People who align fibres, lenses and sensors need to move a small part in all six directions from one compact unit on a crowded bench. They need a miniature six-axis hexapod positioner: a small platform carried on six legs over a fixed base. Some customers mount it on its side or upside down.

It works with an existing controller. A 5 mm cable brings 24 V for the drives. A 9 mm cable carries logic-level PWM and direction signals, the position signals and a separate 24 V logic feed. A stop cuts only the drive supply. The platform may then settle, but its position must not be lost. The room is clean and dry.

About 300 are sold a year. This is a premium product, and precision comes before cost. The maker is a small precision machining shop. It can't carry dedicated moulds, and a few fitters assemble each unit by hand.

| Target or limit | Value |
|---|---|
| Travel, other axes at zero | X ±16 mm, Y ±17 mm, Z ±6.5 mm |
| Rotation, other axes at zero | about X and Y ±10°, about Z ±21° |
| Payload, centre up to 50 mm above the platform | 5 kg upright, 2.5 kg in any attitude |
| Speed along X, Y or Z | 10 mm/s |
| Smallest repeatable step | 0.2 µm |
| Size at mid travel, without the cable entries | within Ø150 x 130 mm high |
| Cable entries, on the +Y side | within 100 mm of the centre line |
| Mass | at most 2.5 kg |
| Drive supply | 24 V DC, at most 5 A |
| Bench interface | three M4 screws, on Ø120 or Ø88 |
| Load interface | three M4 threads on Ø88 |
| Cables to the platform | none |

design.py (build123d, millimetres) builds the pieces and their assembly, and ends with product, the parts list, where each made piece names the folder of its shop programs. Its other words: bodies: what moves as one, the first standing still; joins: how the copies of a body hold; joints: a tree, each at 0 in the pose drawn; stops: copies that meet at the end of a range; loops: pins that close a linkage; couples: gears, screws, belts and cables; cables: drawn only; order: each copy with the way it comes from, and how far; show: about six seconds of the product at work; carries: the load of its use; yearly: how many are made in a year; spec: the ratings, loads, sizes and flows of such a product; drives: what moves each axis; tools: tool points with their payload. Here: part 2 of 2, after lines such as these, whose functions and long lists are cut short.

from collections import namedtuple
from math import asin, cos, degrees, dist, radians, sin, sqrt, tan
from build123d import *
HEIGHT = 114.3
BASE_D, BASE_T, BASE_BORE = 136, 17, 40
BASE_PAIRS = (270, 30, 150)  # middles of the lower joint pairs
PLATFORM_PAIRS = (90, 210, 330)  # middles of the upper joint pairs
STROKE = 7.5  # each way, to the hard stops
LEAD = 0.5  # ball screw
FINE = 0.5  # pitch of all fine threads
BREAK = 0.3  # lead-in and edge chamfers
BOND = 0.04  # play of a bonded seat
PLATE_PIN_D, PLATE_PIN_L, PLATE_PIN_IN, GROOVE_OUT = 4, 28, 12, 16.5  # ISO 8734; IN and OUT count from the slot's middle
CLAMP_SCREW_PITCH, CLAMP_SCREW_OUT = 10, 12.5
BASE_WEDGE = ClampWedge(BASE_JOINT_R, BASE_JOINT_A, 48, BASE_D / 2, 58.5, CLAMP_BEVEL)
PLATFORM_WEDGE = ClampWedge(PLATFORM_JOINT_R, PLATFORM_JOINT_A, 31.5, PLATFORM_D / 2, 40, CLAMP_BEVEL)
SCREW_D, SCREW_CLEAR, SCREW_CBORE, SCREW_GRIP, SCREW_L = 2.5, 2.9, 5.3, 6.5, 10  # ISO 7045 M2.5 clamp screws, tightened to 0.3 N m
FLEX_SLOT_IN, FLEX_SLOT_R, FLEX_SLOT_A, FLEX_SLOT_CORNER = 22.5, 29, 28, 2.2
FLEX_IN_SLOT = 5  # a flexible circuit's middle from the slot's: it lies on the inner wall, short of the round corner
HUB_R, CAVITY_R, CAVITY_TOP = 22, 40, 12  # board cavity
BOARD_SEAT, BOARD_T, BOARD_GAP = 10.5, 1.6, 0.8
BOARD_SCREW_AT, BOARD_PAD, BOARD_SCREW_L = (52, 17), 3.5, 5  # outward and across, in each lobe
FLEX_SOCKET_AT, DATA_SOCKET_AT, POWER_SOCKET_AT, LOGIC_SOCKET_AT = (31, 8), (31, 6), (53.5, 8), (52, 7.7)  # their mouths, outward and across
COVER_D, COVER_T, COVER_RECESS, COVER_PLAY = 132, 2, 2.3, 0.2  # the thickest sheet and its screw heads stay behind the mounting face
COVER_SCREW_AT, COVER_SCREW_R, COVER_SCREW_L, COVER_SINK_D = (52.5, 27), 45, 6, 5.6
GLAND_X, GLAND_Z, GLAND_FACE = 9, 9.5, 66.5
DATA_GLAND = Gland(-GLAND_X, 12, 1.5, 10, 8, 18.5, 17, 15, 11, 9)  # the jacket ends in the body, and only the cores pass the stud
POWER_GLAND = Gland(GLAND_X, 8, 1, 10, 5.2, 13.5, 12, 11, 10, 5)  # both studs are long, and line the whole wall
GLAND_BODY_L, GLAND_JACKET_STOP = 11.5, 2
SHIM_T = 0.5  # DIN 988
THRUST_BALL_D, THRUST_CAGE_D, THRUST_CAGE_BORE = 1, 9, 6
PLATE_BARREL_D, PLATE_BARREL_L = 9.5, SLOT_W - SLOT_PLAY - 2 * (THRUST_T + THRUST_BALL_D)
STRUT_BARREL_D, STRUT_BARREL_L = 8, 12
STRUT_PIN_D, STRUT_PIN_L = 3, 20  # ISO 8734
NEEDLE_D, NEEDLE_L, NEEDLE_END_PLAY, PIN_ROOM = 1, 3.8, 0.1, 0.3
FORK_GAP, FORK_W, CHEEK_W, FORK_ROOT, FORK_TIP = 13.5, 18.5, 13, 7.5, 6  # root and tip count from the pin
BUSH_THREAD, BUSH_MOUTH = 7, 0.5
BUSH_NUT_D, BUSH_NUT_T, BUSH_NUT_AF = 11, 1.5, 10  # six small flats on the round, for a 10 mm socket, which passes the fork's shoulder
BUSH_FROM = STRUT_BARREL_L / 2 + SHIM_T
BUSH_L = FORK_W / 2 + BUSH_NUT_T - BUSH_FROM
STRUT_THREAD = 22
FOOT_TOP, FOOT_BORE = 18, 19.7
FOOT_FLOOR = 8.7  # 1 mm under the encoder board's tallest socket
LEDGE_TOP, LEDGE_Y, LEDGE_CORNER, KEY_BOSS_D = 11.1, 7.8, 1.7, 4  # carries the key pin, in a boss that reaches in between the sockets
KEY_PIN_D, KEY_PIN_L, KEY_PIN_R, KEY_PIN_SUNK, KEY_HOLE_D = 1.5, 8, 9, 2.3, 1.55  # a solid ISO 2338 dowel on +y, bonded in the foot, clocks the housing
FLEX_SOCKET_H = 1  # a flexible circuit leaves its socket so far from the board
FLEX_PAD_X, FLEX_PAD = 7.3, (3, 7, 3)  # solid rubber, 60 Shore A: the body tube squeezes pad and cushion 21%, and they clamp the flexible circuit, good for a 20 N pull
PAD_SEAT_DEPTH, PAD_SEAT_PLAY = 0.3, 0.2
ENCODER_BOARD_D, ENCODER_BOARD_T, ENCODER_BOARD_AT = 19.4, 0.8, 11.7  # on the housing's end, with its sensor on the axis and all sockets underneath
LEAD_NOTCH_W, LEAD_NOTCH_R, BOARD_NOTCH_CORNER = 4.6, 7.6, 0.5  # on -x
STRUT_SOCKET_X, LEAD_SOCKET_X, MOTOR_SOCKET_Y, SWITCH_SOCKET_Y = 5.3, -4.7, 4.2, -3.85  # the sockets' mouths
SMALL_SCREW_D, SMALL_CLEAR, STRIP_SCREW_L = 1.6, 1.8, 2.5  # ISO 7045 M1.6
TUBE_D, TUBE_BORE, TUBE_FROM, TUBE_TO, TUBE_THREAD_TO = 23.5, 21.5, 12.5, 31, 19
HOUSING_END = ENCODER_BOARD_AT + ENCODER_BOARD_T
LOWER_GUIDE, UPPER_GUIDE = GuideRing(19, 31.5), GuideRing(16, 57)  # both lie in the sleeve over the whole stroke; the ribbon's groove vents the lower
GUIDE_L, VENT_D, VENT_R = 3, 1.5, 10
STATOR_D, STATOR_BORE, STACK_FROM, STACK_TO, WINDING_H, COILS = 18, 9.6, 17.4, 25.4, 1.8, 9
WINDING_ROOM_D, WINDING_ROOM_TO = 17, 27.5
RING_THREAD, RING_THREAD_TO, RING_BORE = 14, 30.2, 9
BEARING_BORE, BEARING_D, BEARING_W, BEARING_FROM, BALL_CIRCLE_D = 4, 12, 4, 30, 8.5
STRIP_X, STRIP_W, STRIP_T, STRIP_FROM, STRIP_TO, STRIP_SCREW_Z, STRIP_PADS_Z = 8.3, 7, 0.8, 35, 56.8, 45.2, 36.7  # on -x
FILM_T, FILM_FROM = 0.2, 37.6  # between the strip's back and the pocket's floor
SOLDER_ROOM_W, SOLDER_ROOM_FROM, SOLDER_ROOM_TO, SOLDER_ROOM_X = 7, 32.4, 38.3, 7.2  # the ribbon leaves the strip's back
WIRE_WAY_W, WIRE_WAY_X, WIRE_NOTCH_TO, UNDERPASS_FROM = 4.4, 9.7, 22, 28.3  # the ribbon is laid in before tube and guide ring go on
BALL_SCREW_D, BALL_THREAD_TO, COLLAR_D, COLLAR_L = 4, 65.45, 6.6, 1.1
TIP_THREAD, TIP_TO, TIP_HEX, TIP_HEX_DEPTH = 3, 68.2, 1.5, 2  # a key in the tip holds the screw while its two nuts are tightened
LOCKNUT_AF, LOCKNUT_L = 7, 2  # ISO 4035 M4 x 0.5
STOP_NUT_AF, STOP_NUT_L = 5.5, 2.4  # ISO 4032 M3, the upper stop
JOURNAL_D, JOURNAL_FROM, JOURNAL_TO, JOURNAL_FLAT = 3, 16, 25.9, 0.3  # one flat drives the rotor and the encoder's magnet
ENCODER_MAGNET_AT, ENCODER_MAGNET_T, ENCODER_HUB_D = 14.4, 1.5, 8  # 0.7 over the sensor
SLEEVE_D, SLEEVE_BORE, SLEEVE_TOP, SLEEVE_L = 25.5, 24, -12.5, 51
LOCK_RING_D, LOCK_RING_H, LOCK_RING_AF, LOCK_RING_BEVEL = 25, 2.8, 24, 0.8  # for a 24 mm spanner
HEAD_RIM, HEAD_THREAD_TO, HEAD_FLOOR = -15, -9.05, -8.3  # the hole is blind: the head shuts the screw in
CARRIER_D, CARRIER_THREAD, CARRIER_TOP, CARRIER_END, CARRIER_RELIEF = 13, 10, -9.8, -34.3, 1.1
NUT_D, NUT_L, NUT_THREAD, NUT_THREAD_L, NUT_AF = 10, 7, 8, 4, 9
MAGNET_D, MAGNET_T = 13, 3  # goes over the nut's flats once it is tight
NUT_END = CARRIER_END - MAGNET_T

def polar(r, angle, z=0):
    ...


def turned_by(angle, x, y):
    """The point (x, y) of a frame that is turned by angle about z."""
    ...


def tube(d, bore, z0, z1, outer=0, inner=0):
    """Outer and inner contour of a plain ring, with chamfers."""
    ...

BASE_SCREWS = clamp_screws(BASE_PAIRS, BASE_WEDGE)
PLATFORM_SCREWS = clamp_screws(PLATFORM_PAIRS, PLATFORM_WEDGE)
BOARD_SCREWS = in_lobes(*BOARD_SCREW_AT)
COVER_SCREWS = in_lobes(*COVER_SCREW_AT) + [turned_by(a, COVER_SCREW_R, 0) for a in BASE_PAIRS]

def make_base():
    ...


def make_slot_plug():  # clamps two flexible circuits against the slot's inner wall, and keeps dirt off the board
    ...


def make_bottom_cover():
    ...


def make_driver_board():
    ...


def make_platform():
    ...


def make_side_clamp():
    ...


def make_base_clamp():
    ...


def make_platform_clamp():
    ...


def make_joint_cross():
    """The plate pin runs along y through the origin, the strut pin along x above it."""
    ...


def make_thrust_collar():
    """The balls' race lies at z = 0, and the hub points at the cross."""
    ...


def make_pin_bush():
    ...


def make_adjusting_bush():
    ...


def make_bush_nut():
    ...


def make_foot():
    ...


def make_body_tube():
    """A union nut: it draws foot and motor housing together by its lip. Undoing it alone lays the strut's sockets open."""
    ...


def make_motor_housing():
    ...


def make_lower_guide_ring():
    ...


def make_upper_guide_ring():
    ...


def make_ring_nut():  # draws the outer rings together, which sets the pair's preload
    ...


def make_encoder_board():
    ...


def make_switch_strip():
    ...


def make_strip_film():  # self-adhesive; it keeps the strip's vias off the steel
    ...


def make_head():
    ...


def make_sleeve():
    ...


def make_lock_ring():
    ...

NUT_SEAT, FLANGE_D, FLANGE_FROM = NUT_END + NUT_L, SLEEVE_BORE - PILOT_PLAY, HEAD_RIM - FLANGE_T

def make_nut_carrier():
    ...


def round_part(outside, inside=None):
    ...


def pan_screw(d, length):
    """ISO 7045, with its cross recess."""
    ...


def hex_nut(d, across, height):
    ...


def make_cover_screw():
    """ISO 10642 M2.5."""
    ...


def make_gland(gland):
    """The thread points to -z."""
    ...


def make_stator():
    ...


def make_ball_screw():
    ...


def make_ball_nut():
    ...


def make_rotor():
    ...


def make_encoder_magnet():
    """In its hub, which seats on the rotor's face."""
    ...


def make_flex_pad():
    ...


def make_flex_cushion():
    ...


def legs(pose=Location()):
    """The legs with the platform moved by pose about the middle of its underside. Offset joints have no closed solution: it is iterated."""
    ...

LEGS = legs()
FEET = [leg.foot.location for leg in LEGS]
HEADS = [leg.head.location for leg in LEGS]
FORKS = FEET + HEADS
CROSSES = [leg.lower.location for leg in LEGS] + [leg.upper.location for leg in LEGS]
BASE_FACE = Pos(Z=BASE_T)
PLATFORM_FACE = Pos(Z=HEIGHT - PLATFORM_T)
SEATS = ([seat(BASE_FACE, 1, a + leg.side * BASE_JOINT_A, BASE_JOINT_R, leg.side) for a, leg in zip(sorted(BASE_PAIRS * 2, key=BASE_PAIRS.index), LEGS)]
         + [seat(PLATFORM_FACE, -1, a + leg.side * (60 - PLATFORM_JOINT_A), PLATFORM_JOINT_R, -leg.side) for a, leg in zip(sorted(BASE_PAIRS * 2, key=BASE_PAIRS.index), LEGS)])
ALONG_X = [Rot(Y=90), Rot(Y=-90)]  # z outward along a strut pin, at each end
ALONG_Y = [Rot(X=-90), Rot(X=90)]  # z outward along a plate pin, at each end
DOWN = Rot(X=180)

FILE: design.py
if __name__ == "__main__":
    side_clamp, base_clamp, platform_clamp = make_side_clamp(), make_base_clamp(), make_platform_clamp()
    cross, thrust_collar, pin_bush, adjusting_bush, bush_nut = make_joint_cross(), make_thrust_collar(), make_pin_bush(), make_adjusting_bush(), make_bush_nut()
    foot, body_tube, housing, lower_guide, upper_guide = make_foot(), make_body_tube(), make_motor_housing(), make_lower_guide_ring(), make_upper_guide_ring()
    ring_nut, encoder_board, switch_strip, flex_pad, slot_plug = make_ring_nut(), make_encoder_board(), make_switch_strip(), make_flex_pad(), make_slot_plug()
    head, sleeve, lock_ring, carrier, flex_cushion = make_head(), make_sleeve(), make_lock_ring(), make_nut_carrier(), make_flex_cushion()
    stator, rotor, ball_screw, ball_nut, encoder_magnet = make_stator(), make_rotor(), make_ball_screw(), make_ball_nut(), make_encoder_magnet()
    locknut, stop_nut = hex_nut(BEARING_BORE, LOCKNUT_AF, LOCKNUT_L), hex_nut(TIP_THREAD, STOP_NUT_AF, STOP_NUT_L)
    magnet = round_part(*tube(MAGNET_D, NUT_D + BOND, NUT_END, CARRIER_END))
    inner_ring = round_part(*tube(BALL_CIRCLE_D - BREAK, BEARING_BORE, 0, BEARING_W))
    outer_ring = round_part(*tube(BEARING_D, BALL_CIRCLE_D, 0, BEARING_W, BREAK))
    plate_pin = round_part(*tube(PLATE_PIN_D, 0, 0, PLATE_PIN_L, 0.4))
    strut_pin = round_part(*tube(STRUT_PIN_D, 0, 0, STRUT_PIN_L, BREAK))
    key_pin = round_part(*tube(KEY_PIN_D, 0, 0, KEY_PIN_L, 0.15))
    plate_needles = round_part(*tube(PLATE_PIN_D + 2 * NEEDLE_D, PLATE_PIN_D, -NEEDLE_L, 0, 0.15, 0.15))
    strut_needles = round_part(*tube(STRUT_PIN_D + 2 * NEEDLE_D, STRUT_PIN_D, -NEEDLE_L, 0, 0.15, 0.15))
    thrust_balls = round_part(*tube(THRUST_CAGE_D, THRUST_CAGE_BORE, 0, THRUST_BALL_D, 0.15, 0.15))
    strut_shim = round_part(*tube(2 * STRUT_PIN_D, STRUT_PIN_D + 0.1, 0, SHIM_T))
    clamp_screw, board_screw, cover_screw = pan_screw(SCREW_D, SCREW_L), pan_screw(SCREW_D, BOARD_SCREW_L), make_cover_screw()
    strip_film, strip_screw = make_strip_film(), pan_screw(SMALL_SCREW_D, STRIP_SCREW_L)
    strip_seat = Plane((-STRIP_X, 0, STRIP_SCREW_Z), (0, -1, 0), (-1, 0, 0)).location
    bearing_seats = [at * Pos(Z=BEARING_FROM + k * BEARING_W) for at in FEET for k in (1, 0)]

    assembly = Compound(children=[
        Location() * make_base(),  # Base-1
        Pos(Z=COVER_RECESS - COVER_T) * make_bottom_cover(),  # Bottom cover-1
        Pos(Z=BOARD_SEAT) * Rot(Y=180) * make_driver_board(),  # Driver board-1
        Pos(DATA_GLAND.x, GLAND_FACE, GLAND_Z) * Rot(X=-90) * make_gland(DATA_GLAND),  # Data gland-1
        Pos(POWER_GLAND.x, GLAND_FACE, GLAND_Z) * Rot(X=-90) * make_gland(POWER_GLAND),  # Power gland-1
        PLATFORM_FACE * make_platform(),  # Platform-1
        *[Pos(Z=CAVITY_TOP) * Rot(Z=a) * slot_plug for a in PLATFORM_PAIRS],  # Slot plug
        *[Pos(x, y, COVER_RECESS - COVER_T) * DOWN * cover_screw for x, y in COVER_SCREWS],  # Cover screw
        *[Pos(x, y, BOARD_SEAT - BOARD_T) * DOWN * board_screw for x, y in BOARD_SCREWS],  # Board screw
        *[Pos(x, y, BASE_T - SCREW_GRIP) * DOWN * clamp_screw for x, y in BASE_SCREWS],  # Clamp screw
        *[PLATFORM_FACE * Pos(x, y, SCREW_GRIP) * clamp_screw for x, y in PLATFORM_SCREWS],  # Clamp screw
        *[BASE_FACE * Rot(Z=a) * Pos(BASE_WEDGE.screw_r, 0) * base_clamp for a in BASE_PAIRS],  # Base clamp
        *[PLATFORM_FACE * Rot(Z=a) * Pos(PLATFORM_WEDGE.screw_r, 0) * DOWN * platform_clamp for a in PLATFORM_PAIRS],  # Platform clamp
        *[at * Pos(Y=CLAMP_SCREW_OUT) * side_clamp for at in SEATS],  # Side clamp
        *[at * Pos(Y=-PLATE_PIN_IN) * ALONG_Y[0] * plate_pin for at in SEATS],  # Plate pin
        *[at * cross for at in CROSSES],  # Joint cross
        *[at * end * Pos(Z=PLATE_BARREL_L / 2 - NEEDLE_END_PLAY) * plate_needles for at in CROSSES for end in ALONG_Y],  # Plate needle set
        *[at * end * Pos(Z=STRUT_BARREL_L / 2 - NEEDLE_END_PLAY) * strut_needles for at in FORKS for end in ALONG_X],  # Strut needle set
        *[at * end * Pos(Z=PLATE_BARREL_L / 2) * thrust_balls for at in CROSSES for end in ALONG_Y],  # Thrust ball set
        *[at * end * Pos(Z=PLATE_BARREL_L / 2 + THRUST_BALL_D) * thrust_collar for at in CROSSES for end in ALONG_Y],  # Thrust collar
        *[at * end * Pos(Z=STRUT_BARREL_L / 2) * strut_shim for at in FORKS for end in ALONG_X],  # Strut thrust washer
        *[at * ALONG_X[0] * Pos(Z=BUSH_FROM) * pin_bush for at in FORKS],  # Pin bush
        *[at * ALONG_X[1] * Pos(Z=BUSH_FROM) * adjusting_bush for at in FORKS],  # Adjusting bush
        *[at * end * Pos(Z=FORK_W / 2) * bush_nut for at in FORKS for end in ALONG_X],  # Bush nut
        *[at * ALONG_X[0] * Pos(Z=-STRUT_PIN_L / 2) * strut_pin for at in FORKS],  # Strut pin
        *[at * foot for at in FEET],  # Foot
        *[at * Pos(0, KEY_PIN_R, LEDGE_TOP - KEY_PIN_SUNK) * key_pin for at in FEET],  # Key pin
        *[at * Pos(FLEX_PAD_X, 0, FOOT_FLOOR - PAD_SEAT_DEPTH) * flex_pad for at in FEET],  # Flex pad
        *[at * Pos(FLEX_PAD_X, 0, ENCODER_BOARD_AT - FLEX_SOCKET_H) * flex_cushion for at in FEET],  # Flex cushion
        *[at * Pos(Z=ENCODER_BOARD_AT) * encoder_board for at in FEET],  # Encoder board
        *[at * housing for at in FEET],  # Motor housing
        *[at * body_tube for at in FEET],  # Body tube
        *[at * lower_guide for at in FEET],  # Lower guide ring
        *[at * upper_guide for at in FEET],  # Upper guide ring
        *[at * stator for at in FEET],  # Stator
        *[at * outer_ring for at in bearing_seats],  # Bearing outer ring
        *[at * inner_ring for at in bearing_seats],  # Bearing inner ring
        *[at * ring_nut for at in FEET],  # Ring nut
        *[at * strip_seat * strip_film for at in FEET],  # Strip film
        *[at * strip_seat * Pos(Z=FILM_T) * switch_strip for at in FEET],  # Switch strip
        *[at * strip_seat * Pos(Z=FILM_T + STRIP_T) * strip_screw for at in FEET],  # Strip screw
        *[at * ball_screw for at in FEET],  # Ball screw
        *[at * Pos(Z=BEARING_FROM - LOCKNUT_L) * locknut for at in FEET],  # Locknut
        *[at * rotor for at in FEET],  # Rotor
        *[at * encoder_magnet for at in FEET],  # Encoder magnet
        *[at * Pos(Z=BALL_THREAD_TO) * stop_nut for at in FEET],  # Stop nut
        *[at * ball_nut for at in HEADS],  # Ball nut
        *[at * magnet for at in HEADS],  # Ring magnet
        *[at * carrier for at in HEADS],  # Nut carrier
        *[at * head for at in HEADS],  # Head
        *[at * sleeve for at in HEADS],  # Sleeve
        *[at * Pos(Z=SLEEVE_TOP) * lock_ring for at in HEADS],  # Lock ring
    ])


# ================================================================ product
def xyz(v):
    return [round(c, 5) for c in v]


def thread(male, d, z0, z1, pitch=FINE):
    return {"male": male, "d": d, "pitch": pitch, "from": [0, 0, z0], "to": [0, 0, z1]}


def one(name, k):
    return f"{name}-{k}"


def two(name, k):
    """The two copies that joint, fork or strut k has."""
    return [one(name, 2 * k - 1), one(name, 2 * k)]


def each(k, *names):
    return [one(name, k) for name in names]


def span(name, first, last):
    return [one(name, k) for k in range(first, last + 1)]


def put(copies, way=None, travel=30):
    step = {"put": [copies] if isinstance(copies, str) else copies}
    return step | ({"from": xyz(way), "travel": travel} if way else {})


def made(name, material, finish, *threads):
    return {name: {"folder": name.lower().replace(" ", "_"), "material": material, "finish": finish} | ({"threads": list(threads)} if threads else {})}


def bought(name, what, finish=None, material=None, grams=None, *threads, flexible=False):
    words = {"bought": what, "finish": finish, "material": material, "grams": grams, "threads": list(threads), "flexible": flexible}
    return {name: {key: value for key, value in words.items() if value}}


ALUMINIUM, STAINLESS, HARDENED, MATT, BRIGHT = "aluminium 6061-T6", "stainless steel 303", "stainless steel 420", "aluminium", "stainless steel"
CHEEK_THREADS = [{"male": False, "d": BUSH_THREAD, "pitch": FINE, "from": [s * FORK_GAP / 2, 0, 0], "to": [s * FORK_W / 2, 0, 0]} for s in (-1, 1)]
MOTOR = "frameless brushless torque motor 18 x 12, 24 V 0.3 A, 26 ohms, 8 mN m (20 peak at 0.73 A), with 110 C PTC thermistor, keyed stator and D-bore rotor"
BALL_SCREW = "ball screw 4 x 0.5, preloaded, with ground journals and nut 10 x 11"
BEARING = "angular-contact ball bearing 4 x 12 x 4, 45 degrees, of a face-to-face pair ground for 20 N of preload, 1.1 kN axial"

pieces = (
    made("Base", ALUMINIUM, MATT) | made("Platform", ALUMINIUM, MATT) | made("Bottom cover", "aluminium 5052-H32", MATT)
    | made("Side clamp", HARDENED, BRIGHT) | made("Base clamp", HARDENED, BRIGHT) | made("Platform clamp", HARDENED, BRIGHT)
    | made("Joint cross", HARDENED, BRIGHT)
    | made("Thrust collar", "bearing steel 100Cr6", "steel")  # 60 HRC; it lies in the joint's grease, like the needles
    | made("Pin bush", STAINLESS, BRIGHT, thread(True, BUSH_THREAD, 0, BUSH_L)) | made("Adjusting bush", STAINLESS, BRIGHT, thread(True, BUSH_THREAD, 0, BUSH_L))
    | made("Bush nut", STAINLESS, BRIGHT, thread(False, BUSH_THREAD, 0, BUSH_NUT_T))
    | made("Foot", STAINLESS, BRIGHT, thread(True, STRUT_THREAD, FORK_ROOT, FOOT_TOP), *CHEEK_THREADS)
    | made("Body tube", STAINLESS, BRIGHT, thread(False, STRUT_THREAD, TUBE_FROM, TUBE_THREAD_TO))
    | made("Motor housing", STAINLESS, BRIGHT, thread(False, RING_THREAD, WINDING_ROOM_TO, RING_THREAD_TO))
    | made("Lower guide ring", "phosphor bronze", "bronze") | made("Upper guide ring", "phosphor bronze", "bronze")
    | made("Ring nut", STAINLESS, BRIGHT, thread(True, RING_THREAD, WINDING_ROOM_TO, BEARING_FROM))
    | made("Head", STAINLESS, BRIGHT, thread(True, STRUT_THREAD, HEAD_RIM, -FORK_ROOT), thread(False, CARRIER_THREAD, HEAD_RIM, HEAD_THREAD_TO), *CHEEK_THREADS)
    | made("Sleeve", STAINLESS, BRIGHT, thread(False, STRUT_THREAD, HEAD_RIM, SLEEVE_TOP))
    | made("Lock ring", STAINLESS, BRIGHT, thread(False, STRUT_THREAD, 0, LOCK_RING_H))
    | made("Nut carrier", STAINLESS, BRIGHT, thread(True, CARRIER_THREAD, HEAD_RIM + CARRIER_RELIEF, CARRIER_TOP), thread(False, NUT_THREAD, NUT_SEAT, NUT_SEAT + NUT_THREAD_L + 1))
    | made("Driver board", "FR4", "green") | made("Encoder board", "FR4", "green") | made("Switch strip", "FR4", "green")
    | made("Strip film", "PET", "white plastic") | made("Slot plug", "rubber EPDM", "black rubber")
    | bought("Stator", MOTOR, "copper", "steel", 11) | bought("Rotor", MOTOR, "blackened steel", "steel", 3.8)
    | bought("Ball screw", BALL_SCREW, "steel", "hardened steel", 4.8, thread(True, BEARING_BORE, JOURNAL_TO, BEARING_FROM + FINE), thread(True, TIP_THREAD, BALL_THREAD_TO, TIP_TO))
    | bought("Ball nut", BALL_SCREW, "steel", "hardened steel", 4.7, thread(True, NUT_THREAD, NUT_SEAT, NUT_SEAT + NUT_THREAD_L))
    | bought("Bearing inner ring", BEARING, "steel", "bearing steel", 0.9) | bought("Bearing outer ring", BEARING, "steel", "bearing steel", 1.4)
    | bought("Locknut", "ISO4035 M4x0.5") | bought("Stop nut", "ISO4032 M3")
    | bought("Encoder magnet", f"encoder magnet 6 x {ENCODER_MAGNET_T}, SmCo, magnetised across, in an aluminium hub with D-bore 3", "aluminium", "aluminium", 0.6)
    | bought("Ring magnet", "ring magnet 13 x 10 x 3, NdFeB, magnetised along its axis", "nickel", "NdFeB", 1.2)
    | bought("Flex pad", "self-adhesive EPDM strip 3 x 3, 60 Shore A, 7 long", "black rubber", "rubber EPDM", 0.075)
    | bought("Flex cushion", "self-adhesive EPDM strip 3 x 1, 60 Shore A, 7 long", "black rubber", "rubber EPDM", 0.025)
    | bought("Plate pin", "hardened dowel pin ISO 8734 4 x 28", BRIGHT, "hardened stainless steel", 2.7)
    | bought("Strut pin", "hardened dowel pin ISO 8734 3 x 20", BRIGHT, "hardened stainless steel", 1.1)
    | bought("Key pin", f"ISO2338 {KEY_PIN_D}x{KEY_PIN_L}", BRIGHT)
    | bought("Plate needle set", "needle bearing, roller and cage assembly 4 x 6 x 3.8, sorted for 2 um of preload", "steel", "bearing steel", 0.28)
    | bought("Strut needle set", "needle bearing, roller and cage assembly 3 x 5 x 3.8, sorted for 2 um of preload", "steel", "bearing steel", 0.22)
    | bought("Thrust ball set", "thrust ball and cage assembly 6 x 9 x 1, 16 balls of grade 3, 110 N static", BRIGHT, "hardened stainless steel", 0.18)
    | bought("Strut thrust washer", "shim washer DIN 988 3 x 6 x 0.5, hardened", BRIGHT, "hardened stainless steel", 0.08)
    | bought("Data gland", "EMC cable gland M12 x 1.5 with long thread and enlarged body, for 9 mm cable", "nickel", "brass", 31, thread(True, DATA_GLAND.thread, 0, -DATA_GLAND.stud, DATA_GLAND.pitch))
    | bought("Power gland", "EMC cable gland M8 x 1 with long thread, for 5 mm cable", "nickel", "brass", 18, thread(True, POWER_GLAND.thread, 0, -POWER_GLAND.stud, POWER_GLAND.pitch))
    | bought("Clamp screw", f"ISO7045 M2.5x{SCREW_L}", BRIGHT) | bought("Board screw", f"ISO7045 M2.5x{BOARD_SCREW_L}", BRIGHT)
    | bought("Cover screw", f"ISO10642 M2.5x{COVER_SCREW_L}", BRIGHT) | bought("Strip screw", f"ISO7045 M1.6x{STRIP_SCREW_L}", BRIGHT)
)

UP = Vector(0, 0, 1)
RATED_N, PEAK_N, SPEED = 60, 150, 10  # of a strut: 8 and 20 mN m on a lead of 0.5, less the screw's drag; mm/s at 1200 rpm
PAYLOAD_KG = 5
TRAVEL = {"z": 6.5, "x": 16, "y": 17, "roll": 10, "pitch": 10, "yaw": 21}  # of the platform, each way, with the other five at zero
# The joints' swing ends before the strokes do: 4.5 mm the opposite way on neighbouring struts can bring a lock ring onto its side clamp.
# So the controller refuses every path on which a pin leaves SWING. Before homing it allows one move only: all six struts together toward mid stroke, at rated current.
# Lost counts show as a position error or a misplaced index, and switch the servo off.
SWING = {"base pin": (0, 25), "foot pin": (-5, 24), "head pin": (-5, 33), "platform pin": (-15, 20)}  # degrees from square, the way the struts lean at home; 2 short of any contact
bodies = {"base": ["Base-1"], "platform": ["Platform-1", *span("Platform clamp", 1, 3), *span("Clamp screw", 19, 36),
                                           *[copy for j in range(7, 13) for copy in (*each(j, "Side clamp", "Plate pin"), *two("Thrust collar", j))]]}
joints, loops, couples, stops, drives, joins, order = [], [], [], [], [], [], []


def fork_parts(j):
    return [*each(j, "Strut pin", "Pin bush", "Adjusting bush"), *two("Bush nut", j)]


def cross_parts(j):
    return [one("Joint cross", j), *two("Plate needle set", j), *two("Thrust ball set", j), *two("Strut needle set", j), *two("Strut thrust washer", j)]


def cardan_steps(j, cross, fork, away):
    """Cardan joint j goes into its fork; away points from the strut to the plate. Every cage, washer and collar is threaded onto a pin."""
    from_both_ends = lambda name, axis, travel: [put(copy, axis * s, travel) for copy, s in zip(two(name, j), (1, -1))]
    toward_clamp, far = Plane(SEATS[j - 1]).y_dir, -fork.x_dir
    washers, cages = two("Strut thrust washer", j), two("Strut needle set", j)
    return [put(one("Joint cross", j), away, 20),
            {"group": f"pin {j}", "steps": [put(one("Pin bush", j)), *[put(copy, far, 20) for copy in (one("Strut pin", j), washers[0], cages[0])]]},
            put(f"@pin {j}", -far, 25), *[put(copy, far, 12) for copy in (cages[1], washers[1], one("Adjusting bush", j))], *from_both_ends("Bush nut", fork.x_dir, 6),
            put(one("Plate pin", j), toward_clamp, 30), *[step for name in ("Plate needle set", "Thrust ball set", "Thrust collar") for step in from_both_ends(name, cross.y_dir, 16)]]


def hinge(name, on, moves, at, axis):
    return {"name": name, "type": "hinge", "on": on, "moves": moves, "at": xyz(at), "axis": xyz(axis)}


strut_groups = []
for k, leg in enumerate(LEGS, 1):
    up, inward = leg.foot.z_dir, leg.foot.x_dir
    lower, body, spindle, slider, upper = (f"{name} {k}" for name in ("lower cross", "body", "rotor", "sleeve", "upper cross"))
    bodies[lower], bodies[upper] = cross_parts(k), cross_parts(k + 6)
    bodies[body] = [*each(k, "Foot", "Key pin", "Flex pad", "Flex cushion", "Encoder board", "Motor housing", "Body tube", "Lower guide ring", "Upper guide ring", "Stator", "Ring nut",
                          "Strip film", "Switch strip", "Strip screw"), *two("Bearing outer ring", k), *fork_parts(k)]
    bodies[spindle] = [*each(k, "Ball screw", "Locknut", "Rotor", "Encoder magnet", "Stop nut"), *two("Bearing inner ring", k)]
    bodies[slider] = [*each(k, "Head", "Sleeve", "Lock ring", "Nut carrier", "Ball nut", "Ring magnet"), *fork_parts(k + 6)]

    # The pins and the strut's twist can't turn all round: the loops lead them, within SWING, and they have no range of their own
    joints += [hinge(f"base pin {k}", "base", lower, leg.lower.origin, leg.lower.y_dir),
               hinge(f"foot pin {k}", lower, body, leg.foot.origin, leg.foot.x_dir),
               hinge(f"motor {k}", body, spindle, leg.foot.origin + up * (BEARING_FROM + BEARING_W), up),
               hinge(f"strut {k}", body, slider, leg.foot.origin + up * (LOWER_GUIDE.at + UPPER_GUIDE.at + GUIDE_L) / 2, up) | {"type": "turn-slide", "range": [-STROKE, STROKE]},
               hinge(f"head pin {k}", slider, upper, leg.head.origin, leg.head.x_dir)]
    if k == 1:
        joints.append(hinge("platform pin", upper, "platform", leg.upper.origin, leg.upper.y_dir))
    else:  # the platform pin closes the loop at both of its needle sets
        loops += [{"between": [upper, "platform"], "at": xyz(leg.upper.origin + leg.upper.y_dir * end * (PLATE_BARREL_L - NEEDLE_L) / 2), "axis": xyz(leg.upper.y_dir)} for end in (-1, 1)]
    # The strut's twist also turns the nut, by 0.03 mm of stroke at most, which the controller allows for; the couple leaves it out
    couples.append({"follows": f"motor {k}", "drive": f"strut {k}.slide", "ratio": -360 / LEAD, "between": each(k, "Ball screw", "Ball nut"), "unit": True})
    stops += [{"joint": f"strut {k}.slide", "at": -STROKE, "between": each(k, "Nut carrier", "Motor housing")},
              {"joint": f"strut {k}.slide", "at": STROKE, "between": each(k, "Ball nut", "Stop nut")}]
    drives.append({"joint": f"strut {k}.slide", "by": each(k, "Stator", "Rotor"), "rated": RATED_N, "peak": PEAK_N, "speed": SPEED, "brake": False})

    joins += [[*each(k, a, b), "glue"] for a, b in (
        ("Lower guide ring", "Motor housing"), ("Upper guide ring", "Motor housing"), ("Key pin", "Foot"), ("Flex pad", "Foot"), ("Flex cushion", "Encoder board"), ("Strip film", "Switch strip"),
        ("Stator", "Motor housing"), ("Encoder board", "Motor housing"), ("Rotor", "Ball screw"), ("Encoder magnet", "Ball screw"), ("Ring magnet", "Ball nut"))]
    for j in (k, k + 6):
        joins += [[*each(j, "Strut pin", "Pin bush"), "press"], *[[collar, one("Plate pin", j), "glue"] for collar in two("Thrust collar", j)]]
        # Once the nuts are locked, a metered drop of removable wicking locker in the adjusting bush's countersink fills the seat: both cheeks then carry the pin without play
        joins.append([*each(j, "Strut pin", "Adjusting bush"), "glue"])

    # Every thread of strut and joints is set with removable thread locker. Foot and head are held by their cheeks, in a 13 mm spanner.
    # Body tube and sleeve take 3 N m from a strap wrench, which clamps with 850 N; the lock ring takes 3 N m; the bush nuts take 1 N m, once their bushes have cured.
    joins += [[*each(k, a, b), "glue"] for a, b in (("Body tube", "Foot"), ("Sleeve", "Head"), ("Lock ring", "Head"), ("Nut carrier", "Head"), ("Ball nut", "Nut carrier"),
                                                       ("Locknut", "Ball screw"), ("Stop nut", "Ball screw"), ("Ring nut", "Motor housing"))]
    for j, fork in ((k, "Foot"), (k + 6, "Head")):
        for bush, nut in zip(each(j, "Pin bush", "Adjusting bush"), two("Bush nut", j)):
            joins += [[bush, one(fork, k), "glue"], [nut, bush, "glue"]]

    # Motor, switches and flexible circuit are plugged in the open, under the encoder board, before the foot goes on
    bearings = [put([outer, inner], -up, 30) for outer, inner in zip(two("Bearing outer ring", k), two("Bearing inner ring", k))]
    strut_groups.append({"group": f"strut {k}", "steps": [
        put(one("Motor housing", k)), *[put(copy, up, 50) for copy in each(k, "Body tube", "Lower guide ring", "Upper guide ring")],
        {"group": f"strip {k}", "steps": [put(one("Switch strip", k)), put(one("Strip film", k), inward, 8)]},
        put(f"@strip {k}", -inward, 8), put(one("Strip screw", k), -inward, 8), *bearings,
        {"group": f"screw {k}", "steps": [put(each(k, "Ball screw", "Ball nut")), put(one("Stop nut", k), up, 6), put(one("Nut carrier", k), up, 25), put(one("Ring magnet", k), -up, 40)]},
        put(f"@screw {k}", up, 55), *[put(copy, -up, 22) for copy in each(k, "Locknut", "Ring nut", "Rotor", "Stator", "Encoder magnet", "Encoder board", "Flex cushion")],
        {"group": f"foot {k}", "steps": [put(one("Foot", k)), *[put(copy, up, 12) for copy in each(k, "Key pin", "Flex pad")]]},
        put(f"@foot {k}", -up, 10), put(one("Head", k), up, 10), put(one("Sleeve", k), up, 72), put(one("Lock ring", k), up, 22),
        *cardan_steps(k, leg.lower, leg.foot, -up), *cardan_steps(k + 6, leg.upper, leg.head, up)]})
joins += [[plug, "Base-1", "press"] for plug in span("Slot plug", 1, 3)]


def clamp_in(copy, at, lift, outward):
    """A clamp slides in from the rim and drops onto its pin; one gripper holds it while its two screws go in."""
    first, screws = (1, BASE_SCREWS) if lift == UP else (1 + len(BASE_SCREWS), PLATFORM_SCREWS)
    own = [one("Clamp screw", n) for n, screw in enumerate(screws, first) if dist(screw, (at.X, at.Y)) < 0.6 * CLAMP_SCREW_PITCH]
    return [{"put": [copy], "path": [xyz(lift * 2), xyz(outward * 30)]}, put(own, -lift, 25)]


def side_clamp_in(j, lift):
    return clamp_in(one("Side clamp", j), (SEATS[j - 1] * Pos(Y=CLAMP_SCREW_OUT)).position, lift, Plane(SEATS[j - 1]).y_dir)

# The base is held by its six mounting holes in a jig, whose post in the central bore keeps each strut at its lean until the platform is screwed on
order.append(put("Base-1"))
for k, group in enumerate(strut_groups, 1):
    order += [group, put(f"@strut {k}", UP, 110), *side_clamp_in(k, UP)]
    if k % 2 == 0:
        middle = BASE_PAIRS[k // 2 - 1]
        order += clamp_in(one("Base clamp", k // 2), polar(BASE_WEDGE.screw_r, middle), UP, polar(1, middle))
order.append(put("Platform-1", UP, 20))
for k, middle in enumerate(PLATFORM_PAIRS, 1):
    order += clamp_in(one("Platform clamp", k), polar(PLATFORM_WEDGE.screw_r, middle), -UP, polar(1, middle))
for j in range(7, 13):
    order += side_clamp_in(j, -UP)
order += [put(span("Slot plug", 1, 3), -UP, 18), put("Driver board-1", -UP, 15), put(span("Board screw", 1, 6), -UP, 18),
          put("Data gland-1", Vector(0, 1, 0), 10), put("Power gland-1", Vector(0, 1, 0), 10), put("Bottom cover-1", -UP, 6), put(span("Cover screw", 1, 9), -UP, 10)]

# Rails
#   Motor 24 V, 4 A at most: from the controller, by the dark cable to J10 of the driver board; through the fuse F1 to the six bridges U1 to U6.
#     The controller's stop input cuts this rail, and with it all drives.
#   Logic 24 V, 0.15 A, which a stop leaves on, so that the counts are kept: by the pale cable to J11; through the fuse F2 to the converter U10.
#   5 V, 0.4 A: from U10 to the line drivers U7 to U9 and the commutators U12 to U14, and by the flexible circuits to the struts.
# Each strut
#   Motor, 0.3 A rated, 0.73 A peak, 0.92 A stalled on 24 V: bridge (2.5 A) - J1 to J6 - flexible circuit, two 0.5 A contacts a phase - encoder board - three leads - stator. No brake.
#   Winding thermistor: 5 V - two leads - encoder board - flexible circuit - the bridge's reset pin; a hot winding or an open lead shuts the bridge off.
#   Encoder MT6835, set to 12,800 counts a turn: A and B - flexible circuit - line driver - J7 to J9 - pale cable; its U, V and W go to the pair's commutator.
#     It is set and calibrated on pads under the board, before the foot goes on: its zero on the rotor pole that lies nearest half a turn from the reference edge.
#     Its index goes by J11; home is the first index past the reference switch.
#   Reference and limit switches: switch strip - five-way ribbon - encoder board, with their pull-ups - flexible circuit - J7 to J9 - pale cable.
#     Each has a supply diode and a pad of its own, on which its trip point is programmed before the sleeve goes on.
#   PWM and direction, pulled low on the board: pale cable - J7 to J9 - commutator - bridge. The identity memory U11 has one core of its own, on J7.
# All bridges sleep unless the controller holds ENABLE high, and report on one FAULT line; both go by J11.
FLEX_LANES, FLEX_LANE_D = 9, 0.7
FLEX_LOOP = ((22, 25.5, 180, 22), (11, 35, 90, 30), (20, 44.5, 0, 37), (29, 34, -90, 42))  # radius, height, heading from level outward, angle from the pair's middle
PARTS_SIDE = BOARD_SEAT - BOARD_T
X, Y = Vector(1, 0, 0), Vector(0, 1, 0)


def cable(d, finish, *points):
    return {"d": d, "finish": finish, "through": [[body, xyz(Vector(at)), xyz(Vector(way).normalized())] for body, at, way in points]}


def on_strut(k, at, way):
    foot = LEGS[k - 1].foot
    return f"body {k}", foot.from_local_coords(at), foot.from_local_coords(way) - foot.origin


def flex_lane(k, across):
    """From the socket in the foot, round a slack loop and down an arc slot to the driver board; under the slot its outline steps aside to the socket."""
    middle, side = BASE_PAIRS[(k - 1) // 2], LEGS[k - 1].side
    lobe, height, in_slot = middle + 60 * side, ENCODER_BOARD_AT - FLEX_SOCKET_H, across - side * FLEX_IN_SLOT
    at_wall = sqrt((FLEX_SLOT_IN + FLEX_LANE_D / 2 + 0.05) ** 2 - in_slot ** 2)
    loop = [("base", polar(r, middle + side * a, z) + polar(across, middle + side * a + 90),
             polar(cos(radians(heading)), middle + side * a, sin(radians(heading))) + polar(side * r / 100, middle + side * a + 90)) for r, z, heading, a in FLEX_LOOP]
    in_lobe = lambda outward, aside, z, way: ("base", (*turned_by(lobe, outward, aside), z), way)
    return cable(FLEX_LANE_D, "#c8860a plastic", *[on_strut(k, (x, -across, height), X) for x in (STRUT_SOCKET_X, TUBE_D / 2 + 1)], *loop,
                 in_lobe(at_wall, in_slot, BASE_T, -UP), in_lobe(at_wall, in_slot, CAVITY_TOP - 1, -UP),
                 in_lobe(FLEX_SOCKET_AT[0], across - side * FLEX_SOCKET_AT[1], PARTS_SIDE - FLEX_SOCKET_H, polar(1, lobe)))


def data_socket(middle, side):
    return "base", (*turned_by(middle, DATA_SOCKET_AT[0], side * DATA_SOCKET_AT[1]), PARTS_SIDE - 2.5), polar(-side, middle + 90)


def in_gland(gland, y, dx=0, dz=0, way=-Y):
    """A point in a gland, so far out from the base's flat."""
    return "base", (gland.x + dx, GLAND_FACE + y, GLAND_Z + dz), way


def tail(gland, finish, start, end, way):
    """The first stretch of a cable to the controller."""
    return cable(gland.cable, finish, *[in_gland(gland, y, way=Y) for y in (start, GLAND_BODY_L + gland.nut_l + 1)], ("base", (*end, gland.cable / 2), way))


def bundle(dx, dz, *points, cores=20):
    """The pale cable's cores for one socket."""
    return cable(round(BUNDLE_D * sqrt(cores / 20), 1), "grey plastic", *[in_gland(DATA_GLAND, y, dx, dz) for y in (GLAND_JACKET_STOP, -DATA_GLAND.stud)], *points)


BUNDLE_D, CORE_D, CORE_PITCH = 2.3, 0.9, 1.2
round_hub = lambda a: ("base", polar(HUB_R + BUNDLE_D / 2 + 0.1, a, COVER_RECESS + BUNDLE_D / 2 + 0.1), polar(1, a + 90))
cables = [
    tail(DATA_GLAND, "#d8d2c4 plastic", GLAND_JACKET_STOP, (3, 150), (0.35, 1, 0)),
    tail(POWER_GLAND, "black rubber", 2 - POWER_GLAND.stud, (27, 144), (0.5, 1, 0)),
    bundle(-2.4, -1, ("base", (-13, 46, 5.5), (-0.15, -1, 0)), data_socket(150, -1)),
    bundle(0, -2.6, ("base", (-9.5, 44, 3.8), -Y), *map(round_hub, (140, 170, 200)), data_socket(270, -1)),
    bundle(2.4, -1, ("base", (-6.5, 44, 5), -Y), ("base", (4.5, 33, 4.5), X), data_socket(30, 1)),
    bundle(0, -0.5, ("base", (-10.5, 48, 6), (-0.2, -1, -0.3)), *[("base", polar(r, a, COVER_RECESS + 0.9), polar(1, a + 90)) for r, a in ((CAVITY_R - 1, 130), (CAVITY_R - 1, 165), (HUB_R + 12, 205))],
           *[("base", (*turned_by(PLATFORM_PAIRS[1], LOGIC_SOCKET_AT[0] - back, LOGIC_SOCKET_AT[1]), z), polar(1, PLATFORM_PAIRS[1])) for back, z in ((10, BOARD_SEAT / 2), (0, PARTS_SIDE - 1))], cores=10),
    # the dark cable's cores, two to each pole
    *[cable(CORE_D, "red plastic" if n > 0 else "black plastic", in_gland(POWER_GLAND, 2 - POWER_GLAND.stud, n * CORE_D, -1.4),
            ("base", (POWER_SOCKET_AT[1] + n * CORE_PITCH, POWER_SOCKET_AT[0], PARTS_SIDE - 0.8), -Y)) for n in (-1.5, -0.5, 0.5, 1.5)],
]
for k in range(1, 7):
    socket_z, lead_x, ribbon_x = ENCODER_BOARD_AT - 1, -LEAD_NOTCH_R - 0.7, -STATOR_D / 2 - 0.35
    cables += [flex_lane(k, (lane - (FLEX_LANES - 1) / 2) * FLEX_LANE_D) for lane in range(FLEX_LANES)]
    cables += [cable(0.5, f"{colour} plastic", on_strut(k, (-LEAD_NOTCH_R, 0.6 * n, STACK_FROM - WINDING_H), -UP), on_strut(k, (lead_x, 0.6 * n, HOUSING_END), -UP),
                     on_strut(k, (LEAD_SOCKET_X, MOTOR_SOCKET_Y + 0.8 * n, socket_z), (1, 0.6, 0)))
               for n, colour in enumerate(("black", "black", "blue", "yellow", "red"), -2)]  # the thermistor and three phases
    down = [(-STRIP_X + 0.6, STRIP_PADS_Z), (-STRIP_X + 0.6, STRIP_FROM + 0.3), (-STRIP_X - 0.5, SOLDER_ROOM_FROM), (-STRIP_X - 0.5, TUBE_TO + 0.3),
            (-WIRE_WAY_X - 0.4, UNDERPASS_FROM), (-WIRE_WAY_X - 0.4, WIRE_NOTCH_TO), (ribbon_x, FOOT_TOP), (ribbon_x, HOUSING_END)]
    cables.append(cable(0.5, "white plastic", *[on_strut(k, (x, 0, z), -UP) for x, z in down],
                        on_strut(k, (LEAD_SOCKET_X, SWITCH_SOCKET_Y, socket_z), (1, -0.6, 0))))


def swing(leg, pose):
    """The angles of a leg's four pins, as in SWING."""
    along, platform_up = leg.foot.z_dir, Plane(pose).z_dir
    sines = (-leg.lower.x_dir.dot(UP), -leg.side * along.dot(leg.lower.y_dir), -leg.side * along.dot(leg.upper.y_dir), -leg.head.x_dir.dot(platform_up))
    return [degrees(asin(s)) for s in sines]


def move(seconds, x=0, y=0, z=0, roll=0, pitch=0, yaw=0):
    """The six strut travels that give a pose of the platform."""
    length = lambda leg: (leg.head.origin - leg.foot.origin).length
    posed = legs(pose := Pos(x, y, z) * Rot(roll, pitch, yaw))
    if not all(low <= angle <= high for leg in posed for angle, (low, high) in zip(swing(leg, pose), SWING.values())):
        raise ValueError("the pose lies outside the joints' swing")
    return {"move": {f"strut {k}.slide": round(length(a) - length(b), 3) for k, (a, b) in enumerate(zip(posed, LEGS), 1)}, "seconds": seconds}


product = {
    "name": "Miniature six-axis hexapod positioner",
    "yearly": 300,
    "pieces": pieces,
    "bodies": bodies,
    "joins": joins,
    "joints": joints,
    "loops": loops,
    "couples": couples,
    "stops": stops,
    "drives": drives,
    "tools": [{"on": "Platform-1", "at": [0, 0, HEIGHT], "payload_kg": PAYLOAD_KG}],
    "cables": cables,
    "order": order,
    "show": [*[move(0.5, **{axis: way * end}) for axis, end in TRAVEL.items() for way in (1, -1)], move(0.4)],
    "carries": [{"on": ["Platform-1"], "newtons": 50}],
    "spec": {"grams": 2200, "size": [BASE_D, None, HEIGHT], "volts": 24, "watts": 96,
             "mates": [["Base-1", "PCD 120"], ["Base-1", "PCD 88"], ["Platform-1", "PCD 88"], ["Platform-1", "M4"]]},
}
